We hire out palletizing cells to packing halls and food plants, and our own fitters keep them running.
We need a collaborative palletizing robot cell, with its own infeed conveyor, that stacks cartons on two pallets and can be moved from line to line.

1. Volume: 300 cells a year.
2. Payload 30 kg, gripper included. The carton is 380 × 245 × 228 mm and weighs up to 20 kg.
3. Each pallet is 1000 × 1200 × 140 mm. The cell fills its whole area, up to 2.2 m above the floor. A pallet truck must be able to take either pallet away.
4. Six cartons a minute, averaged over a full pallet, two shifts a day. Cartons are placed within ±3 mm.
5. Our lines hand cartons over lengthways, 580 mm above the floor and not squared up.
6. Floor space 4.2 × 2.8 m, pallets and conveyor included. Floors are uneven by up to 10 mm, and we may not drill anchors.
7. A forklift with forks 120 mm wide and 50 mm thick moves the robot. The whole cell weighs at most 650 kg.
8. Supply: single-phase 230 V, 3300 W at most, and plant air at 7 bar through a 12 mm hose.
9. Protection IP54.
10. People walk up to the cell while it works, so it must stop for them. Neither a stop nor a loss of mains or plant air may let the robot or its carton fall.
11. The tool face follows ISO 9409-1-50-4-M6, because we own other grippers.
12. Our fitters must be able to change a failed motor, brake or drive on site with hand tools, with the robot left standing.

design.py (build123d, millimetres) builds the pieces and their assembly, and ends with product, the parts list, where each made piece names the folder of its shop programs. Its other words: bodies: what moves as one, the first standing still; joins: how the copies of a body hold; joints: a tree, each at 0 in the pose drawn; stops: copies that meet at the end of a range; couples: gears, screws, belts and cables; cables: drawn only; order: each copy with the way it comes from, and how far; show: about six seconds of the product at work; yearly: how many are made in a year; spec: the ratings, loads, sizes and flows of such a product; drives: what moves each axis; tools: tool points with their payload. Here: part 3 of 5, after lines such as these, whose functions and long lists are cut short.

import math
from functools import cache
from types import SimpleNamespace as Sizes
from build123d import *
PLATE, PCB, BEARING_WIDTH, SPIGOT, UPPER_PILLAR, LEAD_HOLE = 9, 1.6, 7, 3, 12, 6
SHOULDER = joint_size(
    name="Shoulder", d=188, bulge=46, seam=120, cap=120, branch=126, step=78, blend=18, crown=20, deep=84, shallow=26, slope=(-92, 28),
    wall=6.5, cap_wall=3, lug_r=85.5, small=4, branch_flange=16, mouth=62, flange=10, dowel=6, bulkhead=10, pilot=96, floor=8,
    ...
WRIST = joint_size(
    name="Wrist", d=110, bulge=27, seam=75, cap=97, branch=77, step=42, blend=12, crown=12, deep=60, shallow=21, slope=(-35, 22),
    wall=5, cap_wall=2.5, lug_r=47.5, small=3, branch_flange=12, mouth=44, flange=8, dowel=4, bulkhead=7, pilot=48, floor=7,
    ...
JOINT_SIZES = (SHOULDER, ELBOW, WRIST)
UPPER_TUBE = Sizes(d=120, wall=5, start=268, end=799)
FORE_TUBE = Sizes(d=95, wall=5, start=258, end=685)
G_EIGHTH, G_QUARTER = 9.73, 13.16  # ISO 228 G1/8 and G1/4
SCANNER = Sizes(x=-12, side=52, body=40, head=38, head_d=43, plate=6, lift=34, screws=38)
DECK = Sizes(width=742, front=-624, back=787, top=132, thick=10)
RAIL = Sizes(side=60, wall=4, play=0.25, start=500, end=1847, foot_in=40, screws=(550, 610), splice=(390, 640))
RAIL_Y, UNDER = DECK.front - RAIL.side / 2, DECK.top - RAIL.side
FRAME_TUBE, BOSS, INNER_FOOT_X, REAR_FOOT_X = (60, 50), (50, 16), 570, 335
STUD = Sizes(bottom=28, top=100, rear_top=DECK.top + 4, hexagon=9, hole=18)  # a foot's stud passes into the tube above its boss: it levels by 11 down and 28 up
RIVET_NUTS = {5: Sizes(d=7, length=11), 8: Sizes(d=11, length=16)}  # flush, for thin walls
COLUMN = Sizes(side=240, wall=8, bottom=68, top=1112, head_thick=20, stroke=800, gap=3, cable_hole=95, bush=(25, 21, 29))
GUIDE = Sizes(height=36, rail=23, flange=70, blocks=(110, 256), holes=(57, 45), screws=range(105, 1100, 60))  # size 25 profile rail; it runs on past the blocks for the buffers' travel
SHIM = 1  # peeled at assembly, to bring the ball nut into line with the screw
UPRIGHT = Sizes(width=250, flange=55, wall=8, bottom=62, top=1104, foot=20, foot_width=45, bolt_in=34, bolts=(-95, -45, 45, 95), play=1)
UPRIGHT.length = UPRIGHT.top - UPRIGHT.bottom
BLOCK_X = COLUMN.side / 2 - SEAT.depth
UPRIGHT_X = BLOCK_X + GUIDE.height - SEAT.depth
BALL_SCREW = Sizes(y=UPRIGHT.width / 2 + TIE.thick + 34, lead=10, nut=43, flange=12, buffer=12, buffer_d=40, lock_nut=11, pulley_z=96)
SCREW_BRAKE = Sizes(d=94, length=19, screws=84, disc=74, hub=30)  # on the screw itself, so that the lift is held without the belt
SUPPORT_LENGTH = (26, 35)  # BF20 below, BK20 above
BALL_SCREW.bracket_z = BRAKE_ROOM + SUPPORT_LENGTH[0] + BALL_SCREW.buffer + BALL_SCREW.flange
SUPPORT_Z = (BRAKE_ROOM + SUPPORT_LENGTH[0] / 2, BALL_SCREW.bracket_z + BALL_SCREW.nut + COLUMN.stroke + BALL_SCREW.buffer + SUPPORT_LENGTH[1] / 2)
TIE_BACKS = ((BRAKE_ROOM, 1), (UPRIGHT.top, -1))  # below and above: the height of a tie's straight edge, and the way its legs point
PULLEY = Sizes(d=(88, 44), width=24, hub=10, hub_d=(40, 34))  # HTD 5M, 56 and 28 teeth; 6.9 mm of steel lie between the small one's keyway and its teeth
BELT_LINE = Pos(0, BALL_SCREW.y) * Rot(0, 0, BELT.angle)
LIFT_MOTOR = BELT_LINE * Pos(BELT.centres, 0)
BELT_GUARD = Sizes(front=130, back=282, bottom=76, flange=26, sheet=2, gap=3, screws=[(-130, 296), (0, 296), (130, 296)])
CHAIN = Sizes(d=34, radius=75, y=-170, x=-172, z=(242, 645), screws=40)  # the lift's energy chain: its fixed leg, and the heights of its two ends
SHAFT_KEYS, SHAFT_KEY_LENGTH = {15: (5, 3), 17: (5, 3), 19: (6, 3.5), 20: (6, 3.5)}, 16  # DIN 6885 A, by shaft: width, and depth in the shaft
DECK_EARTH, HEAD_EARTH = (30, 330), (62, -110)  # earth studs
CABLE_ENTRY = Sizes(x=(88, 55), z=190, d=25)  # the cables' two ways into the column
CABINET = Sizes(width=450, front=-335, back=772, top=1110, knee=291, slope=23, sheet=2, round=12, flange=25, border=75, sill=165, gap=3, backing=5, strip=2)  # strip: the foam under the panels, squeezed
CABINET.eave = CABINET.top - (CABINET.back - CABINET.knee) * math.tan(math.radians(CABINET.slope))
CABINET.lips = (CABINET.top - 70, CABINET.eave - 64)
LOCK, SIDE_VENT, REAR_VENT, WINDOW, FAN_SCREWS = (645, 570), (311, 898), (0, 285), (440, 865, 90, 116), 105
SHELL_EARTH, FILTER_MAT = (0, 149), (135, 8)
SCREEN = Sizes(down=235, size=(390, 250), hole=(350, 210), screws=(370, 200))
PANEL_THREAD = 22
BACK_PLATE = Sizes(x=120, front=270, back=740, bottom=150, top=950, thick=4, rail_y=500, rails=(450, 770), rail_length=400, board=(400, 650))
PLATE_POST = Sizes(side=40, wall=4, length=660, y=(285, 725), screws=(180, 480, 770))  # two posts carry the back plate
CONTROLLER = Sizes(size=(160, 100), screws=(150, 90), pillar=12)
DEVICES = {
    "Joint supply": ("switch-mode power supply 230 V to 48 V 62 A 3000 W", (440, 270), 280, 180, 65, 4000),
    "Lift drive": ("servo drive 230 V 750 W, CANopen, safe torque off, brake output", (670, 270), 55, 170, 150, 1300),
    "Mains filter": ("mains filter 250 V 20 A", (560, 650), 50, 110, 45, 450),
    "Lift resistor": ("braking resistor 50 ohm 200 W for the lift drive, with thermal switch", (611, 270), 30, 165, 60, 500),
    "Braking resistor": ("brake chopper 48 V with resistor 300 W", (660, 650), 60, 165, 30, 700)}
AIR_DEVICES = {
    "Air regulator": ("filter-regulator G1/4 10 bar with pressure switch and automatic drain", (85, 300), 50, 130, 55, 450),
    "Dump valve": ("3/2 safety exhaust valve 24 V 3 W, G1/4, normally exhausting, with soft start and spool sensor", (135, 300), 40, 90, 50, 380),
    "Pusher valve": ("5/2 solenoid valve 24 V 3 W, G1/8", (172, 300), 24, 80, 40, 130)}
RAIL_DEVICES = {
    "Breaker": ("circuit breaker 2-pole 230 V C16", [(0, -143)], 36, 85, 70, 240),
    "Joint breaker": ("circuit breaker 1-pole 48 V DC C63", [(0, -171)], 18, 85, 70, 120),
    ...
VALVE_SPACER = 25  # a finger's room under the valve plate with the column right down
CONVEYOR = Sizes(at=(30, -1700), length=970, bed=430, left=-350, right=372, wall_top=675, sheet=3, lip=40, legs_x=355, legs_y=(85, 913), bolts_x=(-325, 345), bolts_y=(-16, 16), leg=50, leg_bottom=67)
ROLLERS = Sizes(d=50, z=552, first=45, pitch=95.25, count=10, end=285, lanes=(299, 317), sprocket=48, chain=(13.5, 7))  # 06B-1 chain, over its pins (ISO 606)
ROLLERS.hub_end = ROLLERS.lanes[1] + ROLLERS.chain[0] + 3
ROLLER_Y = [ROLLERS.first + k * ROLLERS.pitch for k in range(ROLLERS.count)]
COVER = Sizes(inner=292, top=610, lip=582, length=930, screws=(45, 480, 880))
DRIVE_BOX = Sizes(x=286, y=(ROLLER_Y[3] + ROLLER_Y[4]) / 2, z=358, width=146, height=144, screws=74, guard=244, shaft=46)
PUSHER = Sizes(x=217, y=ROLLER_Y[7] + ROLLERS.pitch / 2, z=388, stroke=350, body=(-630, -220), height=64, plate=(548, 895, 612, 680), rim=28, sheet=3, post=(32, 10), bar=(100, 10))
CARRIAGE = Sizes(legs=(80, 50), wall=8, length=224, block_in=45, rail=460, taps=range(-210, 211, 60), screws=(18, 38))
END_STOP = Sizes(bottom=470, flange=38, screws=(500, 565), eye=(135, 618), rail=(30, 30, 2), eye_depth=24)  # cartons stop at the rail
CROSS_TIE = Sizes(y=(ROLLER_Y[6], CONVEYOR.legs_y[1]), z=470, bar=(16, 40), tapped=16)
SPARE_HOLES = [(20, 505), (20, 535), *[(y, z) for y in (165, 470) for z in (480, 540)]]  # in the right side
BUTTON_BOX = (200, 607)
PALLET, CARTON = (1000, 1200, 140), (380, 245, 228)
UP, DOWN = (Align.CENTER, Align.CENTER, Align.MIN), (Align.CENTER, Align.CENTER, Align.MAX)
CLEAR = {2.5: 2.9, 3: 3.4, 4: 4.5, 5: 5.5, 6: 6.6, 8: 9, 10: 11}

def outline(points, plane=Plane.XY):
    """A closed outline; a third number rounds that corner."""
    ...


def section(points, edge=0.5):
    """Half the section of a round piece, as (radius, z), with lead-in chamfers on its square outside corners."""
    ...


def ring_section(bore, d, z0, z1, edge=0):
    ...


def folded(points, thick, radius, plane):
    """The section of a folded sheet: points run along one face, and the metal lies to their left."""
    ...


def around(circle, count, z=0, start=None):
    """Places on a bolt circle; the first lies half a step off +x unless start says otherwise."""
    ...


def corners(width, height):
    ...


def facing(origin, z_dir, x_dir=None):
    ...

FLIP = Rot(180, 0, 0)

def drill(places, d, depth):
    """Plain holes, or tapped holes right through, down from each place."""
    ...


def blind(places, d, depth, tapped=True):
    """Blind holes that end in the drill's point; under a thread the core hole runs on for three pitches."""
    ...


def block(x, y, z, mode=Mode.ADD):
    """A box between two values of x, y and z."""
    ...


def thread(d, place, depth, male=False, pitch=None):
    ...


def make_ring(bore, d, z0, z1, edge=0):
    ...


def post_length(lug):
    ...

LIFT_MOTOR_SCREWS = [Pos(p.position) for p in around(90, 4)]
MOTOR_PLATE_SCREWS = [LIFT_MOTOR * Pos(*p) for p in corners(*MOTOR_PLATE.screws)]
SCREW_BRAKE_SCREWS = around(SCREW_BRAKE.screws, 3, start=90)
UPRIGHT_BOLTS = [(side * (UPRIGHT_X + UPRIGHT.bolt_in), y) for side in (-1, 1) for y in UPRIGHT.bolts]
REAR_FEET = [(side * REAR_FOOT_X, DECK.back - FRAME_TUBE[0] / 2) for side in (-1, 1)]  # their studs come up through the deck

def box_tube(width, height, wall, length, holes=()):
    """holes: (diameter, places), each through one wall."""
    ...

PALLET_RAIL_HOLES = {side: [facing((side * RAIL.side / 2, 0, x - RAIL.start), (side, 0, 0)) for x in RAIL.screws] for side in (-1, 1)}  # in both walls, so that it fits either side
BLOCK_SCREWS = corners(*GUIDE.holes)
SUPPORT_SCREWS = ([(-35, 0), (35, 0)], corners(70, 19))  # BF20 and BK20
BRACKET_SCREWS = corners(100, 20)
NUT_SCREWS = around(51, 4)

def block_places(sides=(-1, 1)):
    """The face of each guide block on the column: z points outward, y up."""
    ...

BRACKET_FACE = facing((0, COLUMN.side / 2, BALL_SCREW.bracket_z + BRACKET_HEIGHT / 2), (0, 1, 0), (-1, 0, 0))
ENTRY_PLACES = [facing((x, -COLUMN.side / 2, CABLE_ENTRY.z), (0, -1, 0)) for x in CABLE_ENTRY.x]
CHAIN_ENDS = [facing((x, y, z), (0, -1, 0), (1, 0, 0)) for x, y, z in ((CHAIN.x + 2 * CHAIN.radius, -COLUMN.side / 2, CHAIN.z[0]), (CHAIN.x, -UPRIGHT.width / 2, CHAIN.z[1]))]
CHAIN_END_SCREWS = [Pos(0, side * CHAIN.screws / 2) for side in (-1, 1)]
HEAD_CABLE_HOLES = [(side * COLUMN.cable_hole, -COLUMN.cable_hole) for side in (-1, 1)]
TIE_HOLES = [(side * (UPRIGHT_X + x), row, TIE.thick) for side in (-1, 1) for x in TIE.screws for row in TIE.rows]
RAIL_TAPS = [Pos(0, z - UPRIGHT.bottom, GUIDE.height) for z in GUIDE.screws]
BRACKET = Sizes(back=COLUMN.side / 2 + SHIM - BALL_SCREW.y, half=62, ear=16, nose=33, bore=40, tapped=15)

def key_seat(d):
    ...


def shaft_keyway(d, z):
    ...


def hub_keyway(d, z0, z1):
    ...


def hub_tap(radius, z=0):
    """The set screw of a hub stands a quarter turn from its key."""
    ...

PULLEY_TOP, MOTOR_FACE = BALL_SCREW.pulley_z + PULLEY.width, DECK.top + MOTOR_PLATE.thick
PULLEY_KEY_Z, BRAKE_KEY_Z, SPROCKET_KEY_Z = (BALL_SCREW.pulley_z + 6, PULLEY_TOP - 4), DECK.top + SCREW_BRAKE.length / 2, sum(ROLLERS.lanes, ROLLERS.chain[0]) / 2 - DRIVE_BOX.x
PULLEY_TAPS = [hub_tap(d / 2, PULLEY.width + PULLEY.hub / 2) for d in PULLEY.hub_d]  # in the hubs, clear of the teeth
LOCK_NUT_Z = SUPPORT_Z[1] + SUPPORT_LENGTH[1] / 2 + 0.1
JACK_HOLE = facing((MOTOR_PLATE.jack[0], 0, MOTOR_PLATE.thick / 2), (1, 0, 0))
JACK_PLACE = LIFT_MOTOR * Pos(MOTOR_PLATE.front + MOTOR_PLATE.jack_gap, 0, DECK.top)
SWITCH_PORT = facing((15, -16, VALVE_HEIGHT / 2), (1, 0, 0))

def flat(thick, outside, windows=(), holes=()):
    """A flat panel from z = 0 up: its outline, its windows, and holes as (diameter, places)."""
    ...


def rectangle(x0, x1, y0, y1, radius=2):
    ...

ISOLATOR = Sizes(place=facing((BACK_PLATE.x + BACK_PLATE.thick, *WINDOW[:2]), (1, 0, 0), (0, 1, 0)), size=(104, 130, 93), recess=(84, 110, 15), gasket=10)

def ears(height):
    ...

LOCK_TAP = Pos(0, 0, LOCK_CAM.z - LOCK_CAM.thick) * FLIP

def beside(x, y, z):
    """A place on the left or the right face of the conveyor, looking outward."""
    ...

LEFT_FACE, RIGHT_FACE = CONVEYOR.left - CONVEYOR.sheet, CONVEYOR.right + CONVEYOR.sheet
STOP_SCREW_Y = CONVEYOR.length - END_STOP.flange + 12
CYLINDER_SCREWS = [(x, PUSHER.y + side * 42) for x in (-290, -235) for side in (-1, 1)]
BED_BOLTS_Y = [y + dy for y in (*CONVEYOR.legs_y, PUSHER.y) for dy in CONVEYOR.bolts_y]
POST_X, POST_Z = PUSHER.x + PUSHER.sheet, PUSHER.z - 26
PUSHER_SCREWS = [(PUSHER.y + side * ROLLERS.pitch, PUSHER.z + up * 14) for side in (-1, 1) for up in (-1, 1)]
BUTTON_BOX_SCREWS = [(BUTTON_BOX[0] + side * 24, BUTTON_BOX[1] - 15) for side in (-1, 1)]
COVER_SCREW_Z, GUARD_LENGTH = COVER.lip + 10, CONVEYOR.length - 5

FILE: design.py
def conveyor_side(points, face, bolt_x, more):
    c = CONVEYOR
    with BuildPart() as part:
        extrude(folded(points, c.sheet, 3, Plane.XZ), c.length, dir=(0, 1, 0))
        drill([beside(face, y, ROLLERS.z) for y in ROLLER_Y] + [beside(face, y, CROSS_TIE.z) for y in CROSS_TIE.y], CLEAR[8], c.sheet)
        drill([beside(face, STOP_SCREW_Y, z) for z in END_STOP.screws], CLEAR[6], c.sheet)
        drill([(bolt_x, y, c.bed + c.sheet) for y in BED_BOLTS_Y], CLEAR[8], c.sheet)
        for places, d in more:
            drill(places, d, c.sheet)
    return part.part


def make_conveyor_left_side():
    c = CONVEYOR
    return conveyor_side([(LEFT_FACE - 27, c.wall_top - c.sheet), (LEFT_FACE, c.wall_top - c.sheet), (LEFT_FACE, c.bed), (LEFT_FACE + 45, c.bed)], LEFT_FACE, c.bolts_x[0],
                         [([beside(LEFT_FACE, *p) for p in BUTTON_BOX_SCREWS], CLEAR[4])])


def make_conveyor_right_side():
    c = CONVEYOR
    return conveyor_side([(RIGHT_FACE - c.lip, c.bed), (RIGHT_FACE, c.bed), (RIGHT_FACE, COVER.top - 6)], RIGHT_FACE, c.bolts_x[1],
                         [([beside(RIGHT_FACE, y, COVER_SCREW_Z) for y in COVER.screws], RIVET_NUTS[5].d), ([beside(RIGHT_FACE, *p) for p in SPARE_HOLES], CLEAR[4])])


def make_chain_cover():
    outer = RIGHT_FACE + 2
    with BuildPart() as part:
        extrude(folded([(outer, COVER.lip), (outer, COVER.top), (COVER.inner, COVER.top), (COVER.inner, COVER.lip)], 2, 2, Plane.XZ), GUARD_LENGTH, dir=(0, 1, 0))
        block((CONVEYOR.right - 6, outer), (COVER.length, GUARD_LENGTH), (COVER.lip, COVER.top), Mode.SUBTRACT)  # its top runs on inside the end stop
        drill([beside(outer, y, COVER_SCREW_Z) for y in COVER.screws], CLEAR[5], 2)
    return part.part


def make_chain_guard():
    """Closes the chains' channel from inside and below; the rollers' necks drop into its notches."""
    x, top, bed = COVER.inner, COVER.lip - 2, CONVEYOR.bed
    with BuildPart() as part:
        extrude(folded([(x, top), (x, bed), (RIGHT_FACE - CONVEYOR.lip, bed)], 2, 2, Plane.XZ), GUARD_LENGTH, dir=(0, 1, 0))
        with BuildSketch(Plane.YZ.offset(x)):
            with Locations(*[(y, top) for y in ROLLER_Y]):
                SlotCenterToCenter(2 * (top - ROLLERS.z), 38, rotation=90)
            with Locations(*[(y, CROSS_TIE.z) for y in CROSS_TIE.y]):
                RectangleRounded(*[side + 2 for side in CROSS_TIE.bar], 1)
        extrude(amount=2, mode=Mode.SUBTRACT)
        block((x, RIGHT_FACE), (DRIVE_BOX.y - 60, DRIVE_BOX.y + 60), (bed, bed + 7), Mode.SUBTRACT)
    return part.part


def make_side_gusset():
    """Closes the left side's open end."""
    c = CONVEYOR
    return flat(c.sheet, [(LEFT_FACE, c.bed), (LEFT_FACE + 55, c.bed, 3), (LEFT_FACE + 55, c.bed + 55, 5), (LEFT_FACE + 22, ROLLERS.z - 10, 5), (LEFT_FACE + 22, ROLLERS.z, 3), (LEFT_FACE, ROLLERS.z)])


CROSS_TIE_TAPS = [Pos(0, 0, CONVEYOR.left) * FLIP, Pos(0, 0, CONVEYOR.right)]


def make_cross_tie():
    with BuildPart() as part:
        block(*[(-side / 2, side / 2) for side in CROSS_TIE.bar], (CONVEYOR.left, CONVEYOR.right))
        blind(CROSS_TIE_TAPS, 8, CROSS_TIE.tapped)
    return part.part


def make_cover_end():
    return flat(2, rectangle(COVER.inner, RIGHT_FACE + 2, CONVEYOR.bed, COVER.top, 4))


EYE_SCREWS = [Pos(side * 24, 0, 0) for side in (-1, 1)]
EYE_PLACE = facing((END_STOP.eye[0], CONVEYOR.length - CONVEYOR.sheet, END_STOP.eye[1]), (0, -1, 0), (1, 0, 0))


def make_end_stop():
    c, y = CONVEYOR, CONVEYOR.length - END_STOP.flange
    with BuildPart() as part:
        extrude(folded([(c.right, y), (c.right, c.length), (c.left, c.length), (c.left, y)], c.sheet, 3, Plane.XY.offset(END_STOP.bottom)), c.wall_top - END_STOP.bottom)
        drill([beside(x, STOP_SCREW_Y, z) for x in (c.left, c.right) for z in END_STOP.screws], CLEAR[6], c.sheet)
        drill([EYE_PLACE * p for p in EYE_SCREWS], CLEAR[4], c.sheet)
    return part.part


def make_stop_rail():
    return box_tube(*END_STOP.rail, CONVEYOR.right - CONVEYOR.left - 4 * CONVEYOR.sheet)


LEG_BAR, LEG_BRACE = 8, (40, 40, 2)

LEG_BAR_TAPS = [(x, y) for x in CONVEYOR.bolts_x for y in CONVEYOR.bolts_y]


def make_conveyor_leg():
    return box_tube(CONVEYOR.leg, CONVEYOR.leg, 2, CONVEYOR.bed - LEG_BAR - CONVEYOR.leg_bottom)


def make_leg_brace():
    return box_tube(*LEG_BRACE, 2 * CONVEYOR.legs_x - CONVEYOR.leg)


def make_leg_bar():
    with BuildPart() as part:
        Box(2 * CONVEYOR.legs_x + CONVEYOR.leg, CONVEYOR.leg, LEG_BAR, align=DOWN)
        drill(LEG_BAR_TAPS, 8, LEG_BAR)
        drill([(0, 0)], 6, LEG_BAR)  # for the earth stud
    return part.part


CYLINDER_BAR_HOLES = [(x, y - PUSHER.y) for x, y in CYLINDER_SCREWS] + [(x, 0) for x in CARRIAGE.taps]
PUSHER_RAIL_TAPS = [Pos(0, x + CARRIAGE.rail / 2, GUIDE.height) for x in CARRIAGE.taps]
CARRIAGE_Z = CONVEYOR.bed + GUIDE.height


def make_cylinder_bar():
    """Lies under both sides, and carries the pusher's cylinder and rail."""
    width, thick = PUSHER.bar
    with BuildPart() as part:
        block((LEFT_FACE, RIGHT_FACE), (-width / 2, width / 2), (-thick, 0))
        drill(LEG_BAR_TAPS, 8, thick)
        drill(CYLINDER_BAR_HOLES, CLEAR[6], thick)
    return part.part


def sprocket_section(lanes, shaft):
    """The two rows of a sprocket, at the root of the teeth, as (radius, x)."""
    r, width = ROLLERS.sprocket / 2, ROLLERS.chain[0]
    return [p for x in lanes for p in ((shaft, x), (r, x), (r, x + width), (shaft, x + width))]


def make_roller():
    r, left, right = ROLLERS.d / 2, CONVEYOR.left + 4, ROLLERS.hub_end
    with BuildPart() as part:
        revolve(section([(7.05, left), (r - 2, left), (r, left + 2), (r, ROLLERS.end), (17, ROLLERS.end), *sprocket_section(ROLLERS.lanes, 17), (17, right), (7.05, right),
                         (7.05, ROLLERS.end - 15), (r - 1.5, ROLLERS.end - 15), (r - 1.5, left + 15), (7.05, left + 15)], 0), Axis.Z)
    return part.part


AXLE_ENDS = [Pos(0, 0, CONVEYOR.left) * FLIP, Pos(0, 0, CONVEYOR.right)]


def make_roller_axle():
    left, right = CONVEYOR.left, ROLLERS.hub_end + 0.2
    with BuildPart() as part:
        revolve(section([(0, left), (9, left), (9, left + 3.8), (7, left + 3.8), (7, right), (9, right), (9, right + 3), (7, right + 3), (7, CONVEYOR.right), (0, CONVEYOR.right)], 0), Axis.Z)
        drill(AXLE_ENDS, 8, 16)
    return part.part


DRIVE_PLACE = beside(DRIVE_BOX.x, DRIVE_BOX.y, DRIVE_BOX.z)
GEARMOTOR_SCREWS = corners(DRIVE_BOX.screws, DRIVE_BOX.screws)
DRIVE_LID_SCREWS = corners(DRIVE_BOX.width - 32, 100)
DRIVE_DEPTH = CONVEYOR.right - 2 - DRIVE_BOX.x
GUARD_SCREWS = [(DRIVE_DEPTH - 30, y) for y in (-40, 25)]
BRACKET_NUTS = ([Pos(*p, DRIVE_DEPTH) for p in DRIVE_LID_SCREWS], [facing((-DRIVE_BOX.width / 2, y, depth), (-1, 0, 0)) for depth, y in GUARD_SCREWS])


def make_motor_bracket():
    """A C of sheet: the gearmotor on its back, the orange lid on its lips."""
    x, z = DRIVE_BOX.width / 2, DRIVE_DEPTH
    with BuildPart() as part:
        extrude(folded([(25 - x, z), (-x, z), (-x, 0), (x, 0), (x, z), (x - 25, z)], 3, 3, Plane.XZ), DRIVE_BOX.height / 2, both=True)
        drill([(0, 0, 3)], 36, 3)
        drill([(*p, 3) for p in GEARMOTOR_SCREWS], CLEAR[6], 3)
        drill(BRACKET_NUTS[0] + BRACKET_NUTS[1], RIVET_NUTS[5].d, 3)
    return part.part


def make_drive_floor():
    return flat(2, rectangle(-DRIVE_BOX.width / 2, DRIVE_BOX.width / 2, 0, DRIVE_DEPTH, 6))


def make_drive_lid():
    x, y = DRIVE_BOX.width / 2, DRIVE_BOX.height / 2
    return flat(2, rectangle(-x, x, -y, y), holes=[(CLEAR[5], DRIVE_LID_SCREWS)])


def make_drive_guard():
    y, left = DRIVE_BOX.height / 2, DRIVE_DEPTH - DRIVE_BOX.guard
    with BuildPart() as part:
        extrude(outline(rectangle(left, DRIVE_DEPTH, -y, y)), 2)
        with BuildSketch():
            with Locations(*[(left + 24 + 34 * i + 17 * (k % 2), 12 * (k - 5)) for k in range(11) for i in range(5 - k % 2)]):
                SlotOverall(24, 6)
        extrude(amount=2, mode=Mode.SUBTRACT)
        drill([(*p, 2) for p in GUARD_SCREWS], CLEAR[5], 2)
    return part.part


def make_gearmotor():
    with BuildPart() as part:
        with BuildSketch():
            RectangleRounded(90, 90, 6)
        extrude(amount=-62)
        Cylinder(44, 155, align=DOWN)
        drill([(0, 0)], 15.1, 50)
        drill([(0, 0, -20)], 40.2, 20)
        drill(GEARMOTOR_SCREWS, 6, 14)
    return part.part


def make_gearmotor_shaft():
    with BuildPart() as part:
        revolve(section([(0, -49), (7.5, -49), (7.5, -39.9), (20, -39.9), (20, -20.1), (7.5, -20.1), (7.5, DRIVE_BOX.shaft), (0, DRIVE_BOX.shaft)], 0), Axis.Z)
        extrude(shaft_keyway(15, SPROCKET_KEY_Z), 5, mode=Mode.SUBTRACT)
    return part.part


def make_drive_sprocket():
    lanes = [x - DRIVE_BOX.x for x in ROLLERS.lanes]
    with BuildPart() as part:
        revolve(section([(7.51, 6), (17, 6), *sprocket_section(lanes, 17), (17, DRIVE_BOX.shaft), (7.51, DRIVE_BOX.shaft)], 0), Axis.Z)
        hub_keyway(15, 6, DRIVE_BOX.shaft)
        drill([hub_tap(17, SPROCKET_KEY_Z)], 4, 17)
    return part.part


def make_pusher():
    """A channel with its near end turned in; the lower rim is notched for the posts."""
    (y0, y1, z0, z1), x, rim, bend = PUSHER.plate, PUSHER.x, PUSHER.x + PUSHER.rim, 2 * PUSHER.sheet
    with BuildPart() as part:
        extrude(folded([(rim, z1), (x, z1), (x, z0), (rim, z0)], PUSHER.sheet, 3, Plane.XZ.offset(-y1)), y1 - y0 - bend - 2)
        for y, _ in PUSHER_SCREWS[::2]:
            block((x, rim), (y - PUSHER.post[0] / 2 - 1, y + PUSHER.post[0] / 2 + 1), (z0, z0 + bend + 2), Mode.SUBTRACT)
        extrude(folded([(x, y0 + bend + 3), (x, y0), (rim, y0)], PUSHER.sheet, 3, Plane.XY.offset(z0 + bend + 2)), z1 - z0 - 2 * bend - 4, dir=(0, 0, 1))
    return part.part


CARRIAGE_SCREWS = [(y, CARRIAGE_Z + z) for y, _ in PUSHER_SCREWS[::2] for z in CARRIAGE.screws]
POST_HOLES = [facing((0, PUSHER.post[1] / 2, z - POST_Z), (0, 1, 0)) for _, z in PUSHER_SCREWS[:2] + CARRIAGE_SCREWS[:2]]
CARRIAGE_TAPS = ([facing((CARRIAGE.block_in + along_rail, 0, across), (0, -1, 0)) for across, along_rail in BLOCK_SCREWS]
                 + [facing((0, z - CARRIAGE_Z, y - PUSHER.y), (-1, 0, 0)) for y, z in CARRIAGE_SCREWS])


def make_pusher_carriage():
    """An angle on the guide block, from post to post."""
    (width, height), wall = CARRIAGE.legs, CARRIAGE.wall
    with BuildPart() as part:
        extrude(outline([(0, 0), (width, 0), (width, wall), (wall, wall), (wall, height), (0, height)]), CARRIAGE.length / 2, both=True)
        drill(CARRIAGE_TAPS, 6, wall)
    return part.part


def make_pusher_post():
    """Rises between two rollers; at the cylinder's full force it bends with 80 MPa."""
    with BuildPart() as part:
        Box(*PUSHER.post, PUSHER.plate[3] - 8 - POST_Z, align=UP)
        drill(POST_HOLES, CLEAR[6], PUSHER.post[1])
    return part.part


def make_cylinder():
    """Twin-rod guided air cylinder; it lies along z."""
    z0, z1 = PUSHER.body
    with BuildPart() as part:
        with BuildSketch(Plane.XY.offset(z0)):
            RectangleRounded(110, PUSHER.height, 4)
        extrude(amount=z1 - z0)
        drill([(side * 22, 0, z1) for side in (-1, 1)], 16.1, 40)
        drill([(side * 22, 0, z1 - 40) for side in (-1, 1)], 25.1, PUSHER.stroke + 10)
        drill(cylinder_taps(), 6, 12)
    return part.part


def cylinder_taps():
    return [facing((y - PUSHER.y, PUSHER.height / 2, x), (0, 1, 0)) for x, y in CYLINDER_SCREWS]


def rod_taps():
    return [Pos(y - PUSHER.y, z - PUSHER.z, POST_X) for y, z in PUSHER_SCREWS]


def make_cylinder_rods():
    piston = PUSHER.body[1] - 50
    with BuildPart() as part:
        block((-114, 114), (-26, 26), (POST_X - 12, POST_X))
        with Locations(*[(side * 22, 0, piston) for side in (-1, 1)]):
            Cylinder(12.5, 10, align=UP)
            Cylinder(8, PUSHER.x - 6 - piston, align=UP)
        drill(rod_taps(), 6, 12)
    return part.part


def make_photo_eye():
    with BuildPart() as part:
        Box(36, 46, END_STOP.eye_depth - 2, align=UP)
        Box(62, 40, 3, align=UP)
        Cylinder(8, END_STOP.eye_depth, align=UP)
        drill([Pos(0, 0, 3) * p for p in EYE_SCREWS], CLEAR[4], 3)
    return part.part


def make_button_box(low, high, tapped=False):
    with BuildPart() as part:
        block((-36, 36), (low, high), (0, 96))
        fillet(part.edges().filter_by(Axis.Y).group_by(Axis.Z)[-1], 6)
        if tapped:
            drill(button_box_taps(), 4, 10)
    return part.part


def button_box_taps():
    return [Pos(BUTTON_BOX[0] - y, z - BUTTON_BOX[1], 0) * FLIP for y, z in BUTTON_BOX_SCREWS]


# ---------------------------------------------------------------- the work
def make_pallet():
    """Nestable plastic pallet with nine hollow legs."""
    width, depth, height = PALLET
    legs = [(i * (width / 2 - 85), k * (depth / 2 - 105)) for i in (-1, 0, 1) for k in (-1, 0, 1)]
    with BuildPart() as part:
        with BuildSketch(Plane.XY.offset(height)):
            RectangleRounded(width, depth, 30)
        extrude(amount=-36)
        for grow, down, mode in ((0, height, Mode.ADD), (-8, height - 8, Mode.SUBTRACT)):
            with BuildSketch(Plane.XY.offset(height)):
                with Locations(*legs):
                    RectangleRounded(140 + 2 * grow, 180 + 2 * grow, 32 + grow)
            extrude(amount=-down, taper=6, mode=mode)
        with BuildSketch(Plane.XY.offset(height)):
            with Locations(*corners(width / 2 - 85, depth / 2 - 105)):
                with GridLocations(66, 76, 4, 4):
                    Rectangle(48, 58)
        extrude(amount=-36, mode=Mode.SUBTRACT)
    return part.part


def make_carton():
    length, width, height = CARTON
    with BuildPart() as part:
        Box(length - 3, width - 3, height, align=UP)
        chamfer(part.edges(), 1.5)
        block((4.5 - length / 2, length / 2 - 4.5), (4.5 - width / 2, width / 2 - 4.5), (3, height - 3), Mode.SUBTRACT)
        block((4.5 - length / 2, length / 2 - 4.5), (-0.5, 0.5), (height - 3, height), Mode.SUBTRACT)
    return part.part


# ---------------------------------------------------------------- standard fasteners
HEADS = {"ISO4762": {2.5: (4.5, 2.5), 3: (5.5, 3), 4: (7, 4), 5: (8.5, 5), 6: (10, 6), 8: (13, 8), 10: (16, 10)}, "ISO7380": {4: (7.6, 2.2), 5: (9.5, 2.75), 6: (10.5, 3.3), 8: (14, 4.4)}}
WASHER = Sizes(bore=6.4, d=12, thick=1.6)
KEYS = {2.5: 2, 3: 2.5, 4: 3, 5: 4, 6: 5, 8: 6, 10: 8}


def make_screw(standard, d, length):
    tip = [(0, -length), (0.4 * d, -length), (d / 2, 0.1 * d - length)]
    if standard in HEADS:
        head, top = HEADS[standard][d]
        shape = [(d / 2, 0), (head / 2, 0)] + ([(head / 2, 0.9 * top), (0.45 * head, top)] if standard == "ISO4762" else [(head / 2, 0.15 * top), (0.42 * head, 0.55 * top), (0.21 * head, top)])
    else:
        top, shape = 0, [(d / 2, -0.62 * d), (1.12 * d, 0)] if standard == "ISO10642" else [(d / 2, 0)]
    with BuildPart() as part:
        revolve(section([*tip, *shape, (0, top)], 0), Axis.Z)
        with BuildSketch(Plane.XY.offset(top)):
            RegularPolygon((KEYS[d] if standard == "ISO4762" else 0.55 * d) / 2, 6, major_radius=False)
        extrude(amount=-0.4 * d, mode=Mode.SUBTRACT)
    return part.part


def make_dowel(d, length):
    with BuildPart() as part:
        revolve(ring_section(0, d, 0, length, 0.1 * d), Axis.Z)
    return part.part


def make_rivet_nut(d):
    n = RIVET_NUTS[d]
    return make_ring(d, n.d + 0.04, -n.length, 0)


def make_stop_nut(d):
    flats, steel, height = {4: (7, 3.2, 5), 6: (10, 5.2, 7)}[d]  # ISO 10511
    with BuildPart() as part:
        with BuildSketch():
            RegularPolygon(flats / 2, 6, major_radius=False)
        extrude(amount=steel)
        Cylinder(0.44 * flats, height, align=UP)
        drill([(0, 0, height)], d, height)
    return part.part


def make_lock_nut():
    with BuildPart() as part:
        with BuildSketch():
            RegularPolygon(12, 6, major_radius=False)
            Circle(8, mode=Mode.SUBTRACT)
        extrude(amount=8)
    return part.part


# ---------------------------------------------------------------- the parts list
WHITE, GREY, BLACK, CREAM, ORANGE = "#eef0f2 paint", "#747472 paint", "#141414 paint", "#dcdcd6 paint", "#f57c10 paint"
ALLOY, CASTING, STEEL, SHEET = "aluminium 6061-T6", "aluminium A356", "mild steel S235", "steel DC01"
PIECES, PLACES, BODIES, JOINS, ORDER, JOINTS, COUPLES, DRIVES = {}, {}, {"frame": []}, [], [], [], [], []


def made(material, finish, *names):
    for name in names:
        PIECES[name] = {"folder": name.lower().replace(" ", "_"), "material": material, "finish": finish}


def bought(name, what, finish, grams, material="steel", **more):
    PIECES[name] = {"bought": what, "finish": finish, "material": material, "grams": grams, **more}


def pillar_threads(d, length, stud):
    return [thread(d, Pos(0, 0, 0), stud, male=True), thread(d, Pos(0, 0, length), 8)]


for j in JOINT_SIZES:
    n, scale_up = j.name, (j.d / WRIST.d) ** 2
    made(CASTING, WHITE, f"{n} housing")
    made("ABS", "#0c0c0e plastic", f"{n} cap")
    made(ALLOY, "aluminium", f"{n} output flange", f"{n} carrier", f"{n} bearing plate")
    made("steel C45", "blackened steel", f"{n} cable tube", f"{n} motor shaft")
    reducer = f"strain wave reducer {j.gear_d} mm, made to order on gear set {j.size}, {j.ratio}:1, hollow, sealed, with crossed roller output bearing and input ball bearing"
    bought(f"{n} flexspline", reducer, "blackened steel", 0.45 * j.gear_grams)
    bought(f"{n} circular spline", reducer, "steel", 0.4 * j.gear_grams, threads=[thread(j.fix.d, p, 2 * j.fix.d) for p in around(j.fix.circle, j.fix.count, j.bulkhead_z)])
    bought(f"{n} wave generator", reducer, "steel", 0.15 * j.gear_grams)
    motor = f"frameless servo motor {j.stator_d} mm, 48 V {j.watts} W, {j.motor_torque} N m, up to {j.speed * j.ratio // 6} rpm"
    bought(f"{n} stator", motor, "copper", j.stator_grams)
    bought(f"{n} magnet ring", motor, "nickel", 0.25 * j.stator_grams)
    bearing = f"BEARING {j.bearing}" if j is WRIST else f"ball bearing {j.bearing}-2RS, {j.shaft} x {j.bearing_d} x 7"
    bought(f"{n} bearing inner", bearing, "steel", round(0.35 * j.shaft))
    bought(f"{n} bearing outer", bearing, "steel", round(0.55 * j.shaft))
    bought(f"{n} wave washer", f"wave washer for a {j.bearing_d} mm bearing", "blackened steel", round(0.021 * j.bearing_d, 1), "spring steel", flexible=True)
    brake = f"spring-applied brake 24 V {j.brake_torque} N m, hollow"
    bought(f"{n} brake", brake, "blackened steel", round(230 * scale_up))
    bought(f"{n} brake disc", brake, "steel", round(45 * scale_up))
    bought(f"{n} motor encoder ring", f"incremental magnetic encoder ring, bore {j.shaft}", "black plastic", round(14 * scale_up))
    bought(f"{n} output encoder ring", f"absolute magnetic encoder ring 19 bit, bore {j.tube + 1}", "black plastic", round(18 * scale_up))
    bought(f"{n} encoder reader", f"dual encoder reader board 5 V, {j.drive_d} mm, with two opposed heads and a guide bush", "green plastic", round(18 * scale_up), "FR4")
    bought(f"{n} drive", f"ring servo drive 48 V {j.amps} A, CANopen, two-channel safe torque off, logic and brake output on 24 V, screw terminals for motor and brake", "green plastic", round(60 * scale_up), "FR4")
    bought(f"{n} seam seal", f"rotary lip ring for a {j.skirt_d} mm bore, NBR with PTFE face", "black rubber", round(2 * scale_up), "rubber NBR")
    bought(f"{n} grommet", f"edge grommet for {j.tube + 1} mm tube", "black rubber", 1, "rubber NBR")
FUSES = {"J2": ("Elbow fuse", 40), "J4": ("Wrist fuse", 20), "J6": ("Tool fuse", 1)}  # on these drives, where the wire steps down; amps
for n, amps in FUSES.values():
    bought(n, f"blade fuse 58 V {amps} A, in a solder-in holder", "#d9731a plastic", 3, "brass")
PILLARS = {"Long pillar M4": (4, SHOULDER.brake_length + 8, 16), "Short pillar M4": (4, UPPER_PILLAR, 7), "Long pillar M3": (3, WRIST.brake_length + 8, 16),
           "Short pillar M3": (3, UPPER_PILLAR, 7), "Board pillar": (3, CONTROLLER.pillar, 5)}
for n, (d, length, stud) in PILLARS.items():
    bought(n, f"hexagon pillar M{d} x {length}, male-female", "brass", round(d * length / 15), "brass", threads=pillar_threads(d, length, stud))
bought("Key", "low parallel key 4 x 2.6 x 10", "steel", 1)
made(CASTING, WHITE, "Foot", "Upper arm root", "Upper arm head", "Forearm root", "Forearm head")
made(ALLOY, WHITE, "Upper arm tube", "Forearm tube")
for n, tube in (("Upper arm", UPPER_TUBE), ("Forearm", FORE_TUBE)):
    bought(f"{n} band", f"conduit clamp: stainless hose band {tube.d} mm with holder", "chrome", 40, "stainless steel 304", flexible=True)
    bought(f"{n} holder", f"conduit clamp: stainless hose band {tube.d} mm with holder", "black plastic", 25, "PA6")
bought("Foot socket", "circular socket M22 with keyed plug, for 48 V 80 A, or for 24 V, safety cores and bus", "nickel", 110, threads=[thread(PANEL_THREAD, Pos(0, 0, 0), 7, True, 1.5)])

made(ALLOY, "aluminium", "Tool flange", "Adapter", "Stem", "Bridge plate")
made("aluminium 6063-T6", "aluminium", "Vacuum bar")
made(ALLOY, "#1f4f9c paint", "Inlet plate", "End plate")
made("rubber NBR", "black rubber", "Bar gasket")
made("acrylic", "clear", "Scanner plate")
made("FR4", "green plastic", "Tool board", "Controller board")
bought("Tool socket", "M8 sensor socket with keyed plug, 24 V", "black plastic", 12, "PA6", threads=[thread(8, Pos(0, 0, 0), 7, True)])
bought("Ejector", "multi-stage vacuum ejector cartridge, 100 NL/min at 6 bar", "black plastic", 16, "acetal (POM)")
bought("Air fitting", "push-in fitting G1/4, 8 mm", "nickel", 20, "brass", threads=[thread(G_QUARTER, Pos(0, 0, 0), 6, True)])
bought("Blow-off fitting", "push-in fitting G1/8, 8 mm", "nickel", 12, "brass", threads=[thread(G_EIGHTH, Pos(0, 0, 0), 6, True)])
bought("Cup stem", "bellows suction cup 40 mm, 2.5 folds, with G1/8 restrictor nipple", "aluminium", 5, "aluminium", threads=[thread(G_EIGHTH, Pos(0, 0, 0), 5.5, True)])
bought("Cup", "bellows suction cup 40 mm, 2.5 folds, with G1/8 restrictor nipple", "#0a6fd6 rubber", 11, "silicone")
bought("Slot nut", "slot nut M6", "zinc steel", 8, threads=[thread(6, Pos(0, 0, 0), 6)])
bought("Scanner", "2D laser scanner 24 V 3 W", "#1a1a1c plastic", 160, "PC", threads=[thread(3, Pos(*p) * FLIP, 8) for p in corners(SCANNER.screws, SCANNER.screws)])
for n, lug in (("Short post", WRIST.lugs[0]), ("Long post", WRIST.lugs[2])):
    bought(n, f"hexagon pillar M3 x {post_length(lug)}, male-female, stainless", "stainless steel", 12, "stainless steel 304", threads=pillar_threads(3, post_length(lug), 9))

made(STEEL, BLACK, "Deck", "Deck tube", "Rear tube", "Front beam", "Pallet rail", "Rail splice", "Skirt", "Foot boss", "Upright", "Pedestal tie", "Bearing tie")
made(STEEL, BLACK, "Upright foot", "Plate post", "Jack block", "Motor plate")
made("rubber NBR", "black rubber", "Column wiper")
made(SHEET, BLACK, "Well pan")
made(STEEL, "#2c2f36 paint", "Column", "Column head")
made(ALLOY, "aluminium", "Nut bracket")
made("aluminium 5052-H32", "aluminium", "Valve plate")
bought("Rail plug", "ribbed tube plug 60 x 60", "black plastic", 18, "LDPE")
bought("Rear plug", "ribbed tube plug 60 x 50", "black plastic", 15, "LDPE")
for n, top in (("Foot stud", STUD.top), ("Rear foot stud", STUD.rear_top)):
    bought(n, "levelling foot M16", "zinc steel", round(1.5 * (top - STUD.bottom)), threads=[thread(16, Pos(0, 0, top - STUD.bottom), top - STUD.bottom - STUD.hexagon, True)])
for n, d in (("Large", 120), ("Small", 80)):
    bought(f"{n} foot dish", "levelling foot M16", "chrome", round(d * d / 22))
    bought(f"{n} foot pad", "levelling foot M16", "#f08a1c rubber", round(d * d / 120), "TPU")
bought("Black foot", "levelling foot M16", "black plastic", 170, "PA6")
PIECES["Lock nut"], PIECES["Washer M6"] = {"bought": "ISO4035 M16"}, {"bought": "ISO7089 M6"}
bought("Guide rail", "linear guide size 25, rail tapped from below", "steel", 3400, threads=[thread(6, p, 13) for p in RAIL_TAPS])
bought("Guide block", "linear guide size 25, rail tapped from below", "steel", 590)
bought("Pusher rail", "linear guide size 25, rail tapped from below", "steel", 1500, threads=[thread(6, p, 13) for p in PUSHER_RAIL_TAPS])
bought("Bracket shim", "laminated peel shim 1 mm, 124 x 40", "stainless steel", 37, "stainless steel 304")
bought("Ball screw", "ball screw 25 x 10 with flange nut", "steel", 3500, threads=[thread(20, Pos(0, 0, LOCK_NUT_Z + BALL_SCREW.lock_nut), BALL_SCREW.lock_nut, True, 1)])
bought("Screw lock nut", "self-locking bearing nut M20 x 1", "blackened steel", 50, threads=[thread(20, Pos(0, 0, BALL_SCREW.lock_nut), BALL_SCREW.lock_nut, False, 1)])
bought("Ball nut", "ball screw 25 x 10 with flange nut", "steel", 600)
bought("Lower support", "screw support bearing BF20", "blackened steel", 700)
bought("Upper support", "screw support bearing BK20", "blackened steel", 1400)
bought("Buffer", f"polyurethane buffer ring 26 x {BALL_SCREW.buffer_d} x {BALL_SCREW.buffer}", "black rubber", 10, "TPU")
bought("Screw pulley", "timing pulley HTD 5M, 56 teeth, with hub, bored 17 with keyway", "aluminium", 380, "aluminium", threads=[thread(4, PULLEY_TAPS[0], 11.4)])
bought("Motor pulley", "timing pulley HTD 5M, 28 teeth, flanged, with hub, bored 19 with keyway", "steel", 260, threads=[thread(4, PULLEY_TAPS[1], 7.4)])
bought("Screw brake", "spring-applied flat brake 24 V 12 N m, bored 20 with keyway, with speed sensor", "blackened steel", 750)
bought("Screw brake disc", "spring-applied flat brake 24 V 12 N m, bored 20 with keyway, with speed sensor", "steel", 110)
for n in ("Moving chain end", "Fixed chain end"):
    bought(n, f"mounting bracket with strain relief comb, for an energy chain {CHAIN.d} mm, R{CHAIN.radius}", "black plastic", 45, "PA6-GF30")
bought("Lift belt", "timing belt HTD 450-5M, 20 wide", "black rubber", 30, "rubber CR")
bought("Lift motor", "servo motor 230 V 750 W with 4 N m brake and absolute encoder", "black paint", 3000, "aluminium")
bought("Lift motor shaft", "servo motor 230 V 750 W with 4 N m brake and absolute encoder", "steel", 800, "steel")
bought("Earth stud", "earth stud M6 with ring lug and lock washer", "brass", 12, "brass", threads=[thread(6, Pos(0, 0, 0), 7, True)])
bought("Head grommet", f"cable grommet, sleeve type with strain relief, for a {COLUMN.bush[0]} mm hole", "black rubber", 4, "rubber NBR")
bought("Column grommet", f"cable grommet for a {CABLE_ENTRY.d} mm hole", "black rubber", 3, "rubber NBR")
bought("Valve", "twin 3/2 solenoid valve 24 V 3 W, G1/4: vacuum normally open, blow-off normally closed", "aluminium", 300, "aluminium", threads=[thread(G_QUARTER, SWITCH_PORT, 8)])
bought("Vacuum switch", "vacuum switch 24 V, -1 to 10 bar, G1/4, set to -0.4 bar", "nickel", 25, "brass", threads=[thread(G_QUARTER, Pos(0, 0, 0), 6, True)])
bought("Valve spacer", f"spacer sleeve 10 x 5.3 x {VALVE_SPACER}", "aluminium", 4, "aluminium")

made(SHEET, GREY, "Left frame", "Right frame", "Hood", "Hood lid", "Left panel", "Right panel", "Front panel", "Rear panel")
made(STEEL, GREY, "Side backing", "Front backing", "Rear backing")
made("galvanised steel DX51D", "zinc steel", "Back plate", "Belt guard", "Air plate")
for n, (what, *_, grams) in {**DEVICES, **AIR_DEVICES}.items():
    bought(n, what, "aluminium", grams, "aluminium")
for n, (what, *_, grams) in RAIL_DEVICES.items():
    bought(n, what, "#e8c520 plastic" if n == "Safety relay" else "light grey plastic", grams, "PA6 V0")
bought("Isolator", "main isolator 230 V 32 A, 2-pole", "#2a2a2a plastic", 420, "PA6 V0")
bought("Isolator handle", "main isolator 230 V 32 A, 2-pole", "#c8281e plastic", 10, "PA6 V0")
bought("Isolator gasket", f"self-adhesive EPDM foam gasket, {ISOLATOR.gasket} mm", "black rubber", 4, "foam")
for n, grams in (("Side strip", 25), ("Front strip", 17), ("Rear strip", 15), ("Lid gasket", 2)):
    bought(n, f"self-adhesive EPDM foam gasket, 3 mm, squeezed to {CABINET.strip}", "black rubber", grams, "foam")
bought("DIN rail", "top-hat rail 35 x 7.5", "zinc steel", 130)
bought("Fan", "fan 24 V 5 W, 120 mm", "black plastic", 170, "PBT-GF30", threads=[thread(4, Pos(*p) * FLIP, 12) for p in corners(FAN_SCREWS, FAN_SCREWS)])
bought("Screen", "touch panel computer 15.6 inch, 24 V 35 W", "#505256 plastic", 3200, "aluminium", threads=[thread(4, Pos(*p) * FLIP, 7) for p in corners(*SCREEN.screws)])
PANEL_PARTS = {  # name: what it is, finish, and its head
    "Stop button": ("emergency stop button 22 mm, two contacts 24 V 3 A", "chrome", (28, 14)), "Button": ("push button 22 mm, 24 V 3 A", "chrome", (25, 3)),
    "Data socket": ("USB panel socket 22 mm with lid", "chrome", (27, 8)), "Beacon": ("LED beacon 24 V 2 W", "black plastic", (46, 16, 46)),
    "Lock": ("quarter-turn lock 22 mm", "chrome", (28, 6, 25, 14)), "Gland": ("cable gland M22 with multi-hole insert", "black plastic", (34, 24, 26, 16))}
for n, (what, finish, _) in PANEL_PARTS.items():
    bought(n, what, finish, 40, "PA6", threads=[thread(PANEL_THREAD, Pos(0, 0, 0), 22, True, 1.5)])
bought("Lock barrel", PANEL_PARTS["Lock"][0], "chrome", 25, "brass", threads=[thread(6, LOCK_TAP, 9)])
bought("Lock cam", "cranked lock cam 45 mm", "zinc steel", 25)
bought("Filter mat", "filter mat G3, 135 mm, with self-adhesive rim", "#3a3a3a paint", 4, "felt")
bought("Stop mushroom", PANEL_PARTS["Stop button"][0], "#d8201c plastic", 12, "PA6")
bought("Beacon lens", PANEL_PARTS["Beacon"][0], "#f2f2f2 plastic", 20, "PC")
bought("Panel nut", "lock nut M22 x 1.5", "nickel", 7, "brass", threads=[thread(PANEL_THREAD, Pos(0, 0, 5), 5, False, 1.5)])

made(STEEL, CREAM, "Conveyor left side", "Conveyor right side", "Conveyor leg", "Leg brace", "Leg bar", "Motor bracket", "Cylinder bar", "Pusher carriage", "Side gusset")
made(ALLOY, "aluminium", "Cross tie")
made(SHEET, CREAM, "Drive guard", "Chain guard", "Drive floor")
made(SHEET, ORANGE, "Chain cover", "Cover end", "Drive lid")
made(STEEL, ORANGE, "Pusher", "Pusher post")
made("stainless steel 304", "stainless steel", "End stop", "Stop rail")
bought("Roller", "conveyor roller 50 mm with bearings and double 06B sprocket", "chrome", 1700)
bought("Roller axle", "conveyor roller 50 mm with bearings and double 06B sprocket", "zinc steel", 860, threads=[thread(8, p, 16) for p in AXLE_ENDS])
bought("Roller chain", "roller chain 06B, 38 links", "blackened steel", 140)
bought("Drive chain", "roller chain 06B, 60 links", "blackened steel", 230)
bought("Gearmotor", "gear motor 230 V 120 W, 130 rpm, with capacitor and thermal cut-out", "#50545a paint", 4200, threads=[thread(6, Pos(*p), 14) for p in GEARMOTOR_SCREWS])
bought("Gearmotor shaft", "gear motor 230 V 120 W, 130 rpm, with capacitor and thermal cut-out", "steel", 300)
bought("Drive sprocket", "double sprocket 06B, 18 teeth, bored 15 with keyway", "blackened steel", 280, threads=[thread(4, hub_tap(17, SPROCKET_KEY_Z), 9.5)])
bought("Cylinder", "guided twin air cylinder 25 x 350, 6 bar", "#e2e4e6 paint", 3600, "aluminium", threads=[thread(6, p, 12) for p in cylinder_taps()])
bought("Cylinder rods", "guided twin air cylinder 25 x 350, 6 bar", "chrome", 2000, threads=[thread(6, p, 12) for p in rod_taps()])
bought("Photo-eye", "photo-eye 24 V, diffuse", "#1c3148 plastic", 60, "PBT-GF30")
bought("Button box", "control box with selector switch 24 V", "black plastic", 110, "PC", threads=[thread(4, p, 10) for p in button_box_taps()])
bought("Button box lid", "control box with selector switch 24 V", "#f2c010 plastic", 60, "PC")
bought("Selector", "control box with selector switch 24 V", "black plastic", 20, "PC")
bought("Pallet", "plastic pallet 1200 x 1000 x 140, nine legs", "#0b55c8 plastic", 7000, "HDPE", prop=True)
bought("Carton", "empty carton 380 x 245 x 228", "#b8875a paint", 420, "card", prop=True)


# ---------------------------------------------------------------- where each copy stands, what holds it, and when it goes in
def put(name, places, body="frame"):
    """Stands copies of a piece at these places, and gives their names."""
    places, known = places if isinstance(places, list) else [places], PLACES.setdefault(name, [])
    names = [f"{name}-{len(known) + k + 1}" for k in range(len(places))]
    known.extend(places)
    BODIES.setdefault(body, []).extend(names)
    return names


def along(place, way=(0, 0, 1)):
    """A direction of that place, in the product's frame."""
    return [round(v, 6) for v in (place * Pos(*way)).position - place.position]


def step(names, way=(0, 0, 1), travel=300):
    return {"put": names, "from": list(way), "travel": travel}


def sideways(straight, rise, out):
    """A step whose way in comes from the side, and then straight down."""
    return {"put": straight["put"], "path": [[0, 0, rise], list(out)]}


def group(name, steps, way=(0, 0, 1), travel=300):
    return [{"group": name, "steps": steps}, step(["@" + name], way, travel)]


def join(first, second, how):
    """Joins copies pair by pair, or each of the first to one second."""
    JOINS.extend([a, b, how] for a, b in zip(first, second * len(first) if len(second) == 1 else second))


def screwed(standard, d, length, places, body="frame", travel=60):
    """Screws under whose heads the places lie, and the steps that drive them. Those of the arm, lift and conveyor get medium thread locker."""
    name = {"ISO4762": "Cap screw", "ISO7380": "Button screw", "ISO10642": "Sunk screw", "ISO4026": "Set screw"}[standard] + f" M{d}x{length}"
    PIECES[name] = {"bought": f"{standard} M{d}x{length}"}
    ways = {}
    for copy, place in zip(put(name, places, body), places):
        ways.setdefault(tuple(along(place)), []).append(copy)
    return [step(names, way, travel) for way, names in ways.items()]


def dowelled(d, length, places, into, body):
    """Dowels that stand half way out of a face."""
    PIECES[f"Dowel {d}x{length}"] = {"bought": f"ISO2338 {d}x{length}"}
    dowels = put(f"Dowel {d}x{length}", [p * Pos(0, 0, -length / 2) for p in places], body)
    join(dowels, into, "press")
    return [step(dowels, along(places[0]), 40)]


def rivet_nuts(d, places, into):
    """Their sleeve is upset behind the wall; that bulge, and the plain bore inside it, are left out."""
    n = RIVET_NUTS[d]
    bought(f"Rivet nut M{d}", f"knurled flush rivet nut M{d}", "zinc steel", round(d * d / 12), threads=[thread(d, Pos(0, 0, 0), n.length)])
    nuts = put(f"Rivet nut M{d}", places)
    join(nuts, into, "crimp")
    return step(nuts, along(places[0]), 30)


def locked(d, places):
    """Self-locking nuts that stand on these places."""
    PIECES[f"Stop nut M{d}"] = {"bought": f"ISO10511 M{d}"}
    return step(put(f"Stop nut M{d}", places), along(places[0]), 20)


def keyed(d, place, shaft, body):
    """The key in a shaft of that diameter, whose middle lies at the place."""
    width = SHAFT_KEYS[d][0]
    bought(f"Key {width}x{width}", f"parallel key DIN 6885 A, {width} x {width} x {SHAFT_KEY_LENGTH}", "steel", width - 2)
    key = put(f"Key {width}x{width}", place * key_seat(d), body)
    join(key, shaft, "press")
    return step(key, along(place, X), 15)


def set_screw(d, hub, z, body):
    """In a hub that stands at this place, on a shaft of that diameter."""
    return screwed("ISO4026", 4, 5, [hub * hub_tap(d / 2 + 5, z)], body, 30)


def hinge(name, on, moves, place, limits=None, sense=1):
    JOINTS.append({"name": name, "type": "hinge", "on": on, "moves": moves, "at": list(place.position), "axis": along(place, (0, 0, sense)), **({"range": limits} if limits else {})})


def stand_feet(places, kind, boss_z, stud_name="Foot stud"):
    """Levelling feet, each screwed up into its boss and locked."""
    studs = put(stud_name, [p * Pos(0, 0, STUD.bottom) for p in places])
    nuts = put("Lock nut", [p * Pos(0, 0, boss_z - 8) for p in places])
    shoes = [put(name, places) for name in (["Black foot"] if kind == "Black" else [f"{kind} foot dish", f"{kind} foot pad"])]
    steps = []
    for stud, nut, *shoe in zip(studs, nuts, *shoes):
        steps += group(stud, [step([stud, *shoe]), step([nut], travel=110)], (0, 0, -1), 100)
    return steps


X, Y, Z, MINUS_X, MINUS_Y, MINUS_Z = (1, 0, 0), (0, 1, 0), (0, 0, 1), (-1, 0, 0), (0, -1, 0), (0, 0, -1)
SIDES = (-1, 1)

def build_base():
    under_deck, tube_z = DECK.top - DECK.thick, DECK.top - DECK.thick - FRAME_TUBE[1] / 2
    rear_y, rail_z = DECK.back - FRAME_TUBE[0] / 2, UNDER + RAIL.side / 2
    deck = put("Deck", Pos(0, 0, DECK.top))
    tubes = put("Deck tube", [facing((s * (UPRIGHT_X + UPRIGHT.flange + FRAME_TUBE[0] / 2), DECK.front, tube_z), Y, MINUS_X) for s in SIDES])
    rear = put("Rear tube", facing((-DECK.width / 2, rear_y, tube_z), X, Y))
    beam = put("Front beam", facing((-RAIL.start, RAIL_Y, rail_z), X, Y))
    skirts = put("Skirt", [facing((x, 0, 0), X, Y) for x in (-DECK.width / 2, DECK.width / 2 - 5)])
    splices = put("Rail splice", [facing((s * RAIL.splice[0], RAIL_Y, rail_z), (s, 0, 0), (0, s, 0)) for s in SIDES])
    large = [Pos(*p) for p in REAR_FEET] + [Pos(0, RAIL_Y)]
    bosses = put("Foot boss", [p * Pos(0, 0, UNDER) for p in large])
    posts = put("Plate post", [Pos(BACK_PLATE.x + BACK_PLATE.thick + PLATE_POST.side / 2, y, DECK.top) for y in PLATE_POST.y])
    jack = put("Jack block", JACK_PLACE)
    pan = put("Well pan", Pos(0, 0, 0))
    join(tubes + rear + beam + skirts + posts + jack + pan, deck, "weld")  # MIG fillets
    join(splices + bosses[2:], beam, "weld")
    join(bosses[:2], rear, "weld")
    steps = [step(deck), step(tubes, MINUS_Z, 60), step(rear, MINUS_Z, 60), step(skirts, MINUS_Z, 60), step(beam, MINUS_Y), step(splices), step(bosses, MINUS_Z, 40),
             step(posts + jack), step(pan, MINUS_Z, 80)]
    ORDER.extend(group("base", steps + stand_feet(large[:2], "Large", UNDER - BOSS[1], "Rear foot stud") + stand_feet(large[2:], "Large", UNDER - BOSS[1])))
    for s in SIDES:
        plug = put("Rear plug", facing((s * DECK.width / 2, rear_y, tube_z), (s, 0, 0), Y))
        join(plug, rear, "press")
        at = facing((s * RAIL.start, RAIL_Y, rail_z), (s, 0, 0), (0, s, 0))
        rail = put("Pallet rail", at)
        inner, outer = Pos(s * INNER_FOOT_X, RAIL_Y), Pos(s * (RAIL.end - RAIL.foot_in), RAIL_Y)
        bosses = put("Foot boss", [p * Pos(0, 0, UNDER) for p in (inner, outer)])
        end = put("Rail plug", facing((s * RAIL.end, RAIL_Y, rail_z), (s, 0, 0), Y))
        join(bosses, rail, "weld")
        join(end, rail, "press")
        steps = [step(rail), step(bosses, MINUS_Z, 40), step(end, (s, 0, 0), 40), rivet_nuts(8, [at * p for p in PALLET_RAIL_HOLES[-s]], rail),
                 *stand_feet([inner], "Small", UNDER - BOSS[1]), *stand_feet([outer], "Black", UNDER - BOSS[1])]
        ORDER.extend([step(plug, (s, 0, 0), 40), *group(rail[0], steps, (s, 0, 0), 200)])
        ORDER.extend(screwed("ISO7380", 8, 20, [facing((s * x, RAIL_Y - RAIL.side / 2 - RAIL.play - RAIL.wall, rail_z), MINUS_Y) for x in RAIL.screws]))


def build_pedestal():
    """Column, guides and uprights go together on the bench. The second upright is drawn into line by running the column through its stroke, and then bolted fast."""
    top, u = Pos(0, 0, COLUMN.top), UPRIGHT
    column, head = put("Column", Pos(0, 0, COLUMN.bottom), "column"), put("Column head", top, "column")
    grommets = put("Head grommet", [top * Pos(*p) for p in HEAD_CABLE_HOLES], "column")
    join(head, column, "weld")  # bevelled, and ground flush
    join(grommets, head, "press")
    steps = [step(column), step(head), step(grommets, Z, 40), {"put": put("Column grommet", ENTRY_PLACES, "column"), "in_place": "opened"},  # they are folded to go in
             step(put("Bracket shim", BRACKET_FACE, "column"), Y, 30)]
    for face in block_places():
        steps += [step(put("Guide block", face, "column"), along(face), 60), *screwed("ISO4762", 6, 20, [face * Pos(*p, 14) for p in BLOCK_SCREWS], "column")]
    steps.append(step(put("Guide rail", [facing((s * BLOCK_X, 0, u.bottom), (s, 0, 0), (0, s, 0)) for s in SIDES]), Z, 1100))
    for s in SIDES:
        upright, foot = (put(name, facing((s * UPRIGHT_X, 0, z), Z, (0, -s, 0))) for name, z in (("Upright", u.bottom), ("Upright foot", DECK.top)))
        join(foot, upright, "weld")
        steps += [*group(upright[0], [step(upright), step(foot, (s, 0, 0), 60)], (s, 0, 0), 60),
                  *screwed("ISO4762", 6, 18, [facing((s * (UPRIGHT_X + u.wall), 0, z), (s, 0, 0)) for z in GUIDE.screws])]
    for name, s, (back, up) in (("Pedestal tie", 1, TIE_BACKS[0]), ("Bearing tie", 1, TIE_BACKS[1]), ("Pedestal tie", -1, TIE_BACKS[1])):
        at = facing((0, s * u.width / 2, back), (0, s, 0), (-s * up, 0, 0))
        steps += [step(put(name, at), along(at), 60), *screwed("ISO4762", 8, 30, [at * Pos(*p) for p in TIE_HOLES])]
    for name, at, body in zip(("Moving chain end", "Fixed chain end"), CHAIN_ENDS, ("column", "frame")):
        steps += [step(put(name, at, body), MINUS_Y, 60), *screwed("ISO7380", 5, 10, [at * p * Pos(0, 0, 3) for p in CHAIN_END_SCREWS], body, 100)]
    ORDER.extend([*group("pedestal", steps, Z, 1100), *screwed("ISO4762", 10, 30, [Pos(*p, DECK.top + u.foot) for p in UPRIGHT_BOLTS])])


def build_lift():
    b, set_z = BALL_SCREW, PULLEY.width + PULLEY.hub / 2
    axis, seat = Pos(0, b.y), Pos(0, b.y, b.bracket_z)
    at = axis * Pos(0, 0, DECK.top)
    ORDER.extend([step(put("Screw brake", at) + put("Screw brake disc", at, "ball screw"), Z, 60),
                  *screwed("ISO4762", 4, 20, [at * p * Pos(0, 0, SCREW_BRAKE.length - 7) for p in SCREW_BRAKE_SCREWS])])
    build_pedestal()

    supports = [facing((0, b.y - 34, z), Y, X) for z in SUPPORT_Z]
    screw, nut, bracket = put("Ball screw", axis, "ball screw"), put("Ball nut", seat, "column"), put("Nut bracket", seat, "column")
    lower, upper = put("Lower support", supports[0]), put("Upper support", supports[1])
    buffers = put("Buffer", [axis * Pos(0, 0, z) for z in (SUPPORT_Z[0] + SUPPORT_LENGTH[0] / 2, SUPPORT_Z[1] - SUPPORT_LENGTH[1] / 2 - b.buffer)])
    join(buffers, lower + upper, "glue")
    steps = [step(screw + nut), step(bracket, Z, 950), *screwed("ISO4762", 6, 25, [seat * Pos(0, 0, -b.flange) * p * FLIP for p in NUT_SCREWS], "column"),
             step(buffers[:1], MINUS_Z, 120), step(lower, MINUS_Z, 120), step(buffers[1:], Z, 80), step(upper, Z, 80),
             step(put("Screw lock nut", axis * Pos(0, 0, LOCK_NUT_Z), "ball screw"), Z, 30),
             keyed(20, axis * Pos(0, 0, BRAKE_KEY_Z), screw, "ball screw"), keyed(17, axis * Pos(0, 0, PULLEY_KEY_Z[0]), screw, "ball screw")]
    ORDER.extend([{"group": "lift screw", "steps": steps}, {"put": ["@lift screw"], "path": [[0, 0, 75], [0, 300, 0]]}])
    ORDER.extend(screwed("ISO4762", 8, 45, [face * Pos(*p, 30) for face, screws in zip(supports, SUPPORT_SCREWS) for p in screws]))
    ORDER.extend(screwed("ISO4762", 8, 25, [BRACKET_FACE * Pos(*p, SHIM + BRACKET.ear) for p in BRACKET_SCREWS], "column"))
    hub = axis * Pos(0, 0, PULLEY_TOP) * FLIP
    pulley = put("Screw pulley", hub, "ball screw")
    ORDER.extend([step(pulley, MINUS_Z, 40), *set_screw(17, hub, set_z, "ball screw")])

    at, hub, plate = LIFT_MOTOR * Pos(0, 0, MOTOR_FACE), LIFT_MOTOR * Pos(0, 0, b.pulley_z), LIFT_MOTOR * Pos(0, 0, DECK.top)
    motor, shaft, pinion = put("Lift motor", at), put("Lift motor shaft", at, "lift rotor"), put("Motor pulley", hub, "lift rotor")
    belt = put("Lift belt", BELT_LINE * Pos(0, 0, b.pulley_z + 2))
    steps = [step(motor + shaft), keyed(19, LIFT_MOTOR * Pos(0, 0, PULLEY_KEY_Z[1]), shaft, "lift rotor"), step(pinion, MINUS_Z, 40), *set_screw(19, hub, set_z, "lift rotor"),
             step(put("Motor plate", plate), MINUS_Z, 60), *screwed("ISO4762", 6, 16, [at * p * Pos(0, 0, 8) for p in LIFT_MOTOR_SCREWS])]
    ORDER.extend([*group("lift motor", steps), {"put": belt, "in_place": "wound"},  # an endless belt, laid over the pulleys while the motor is slid in
                  *screwed("ISO4762", 5, 35, [JACK_PLACE * JACK_HOLE], travel=40), *screwed("ISO4762", 8, 18, [Pos(0, 0, MOTOR_FACE) * p for p in MOTOR_PLATE_SCREWS]),
                  step(put("Belt guard", Pos(0, 0, 0)), MINUS_Z, 50),
                  *screwed("ISO7380", 6, 10, [Pos(*p, DECK.top - DECK.thick - BELT_GUARD.sheet) * FLIP for p in BELT_GUARD.screws], travel=30)])
    # 2.4 N m at 3000 rpm, halved by the belt, on a lead of 10: 2700 N and 250 mm/s. Column, arm and payload (185 kg) turn the screw with 2.6 N m.
    # The motor's brake holds three times that and the screw's own brake four times; both fall in if the screw's speed leaves the motor's.
    JOINTS.append({"name": "lift", "type": "slide", "on": "frame", "moves": "column", "at": [0, 0, COLUMN.top], "axis": Z, "range": [0, COLUMN.stroke]})
    hinge("lift screw", "frame", "ball screw", axis * Pos(0, 0, 600))
    hinge("lift rotor", "frame", "lift rotor", at)
    COUPLES.append({"follows": "lift screw", "drive": "lift", "ratio": -360 / b.lead, "between": screw + nut, "unit": True})
    COUPLES.append({"follows": "lift rotor", "drive": "lift screw", "between": pinion + pulley, "belt": belt[0]})
    DRIVES.append({"joint": "lift", "by": motor + shaft, "rated": 2700, "peak": 8000, "speed": 250, "brake": True})


def panel_parts(name, places, sheet, crown=None):
    """Parts that go into a 22 mm hole from outside, with a nut behind."""
    parts = put(name, places)
    crowns = put(crown, [p * Pos(0, 0, PANEL_PARTS[name][2][1]) for p in places]) if crown else []
    nuts = put("Panel nut", [p * Pos(0, 0, -sheet - 5) for p in places])
    return [step(parts + crowns, along(places[0]), 60), step(nuts, along(places[0], MINUS_Z), 30)]


LINE = Pos(*CONVEYOR.at)
EARTH_STUDS = [Pos(*DECK_EARTH, DECK.top) * Rot(0, 0, 90), Pos(*HEAD_EARTH, COLUMN.top), LINE * Pos(0, CONVEYOR.legs_y[1], CONVEYOR.bed) * Rot(0, 0, 90),
               facing((SHELL_EARTH[0], CABINET.front + CABINET.sheet + CABINET.backing, SHELL_EARTH[1]), Y, MINUS_X)]


def fit_device(name, place, height, *more):
    return [step([*put(name, place), *more], along(place)), *screwed("ISO7380", 4, 6, [place * p * Pos(0, 0, 2) for p in ears(height)], travel=200)]
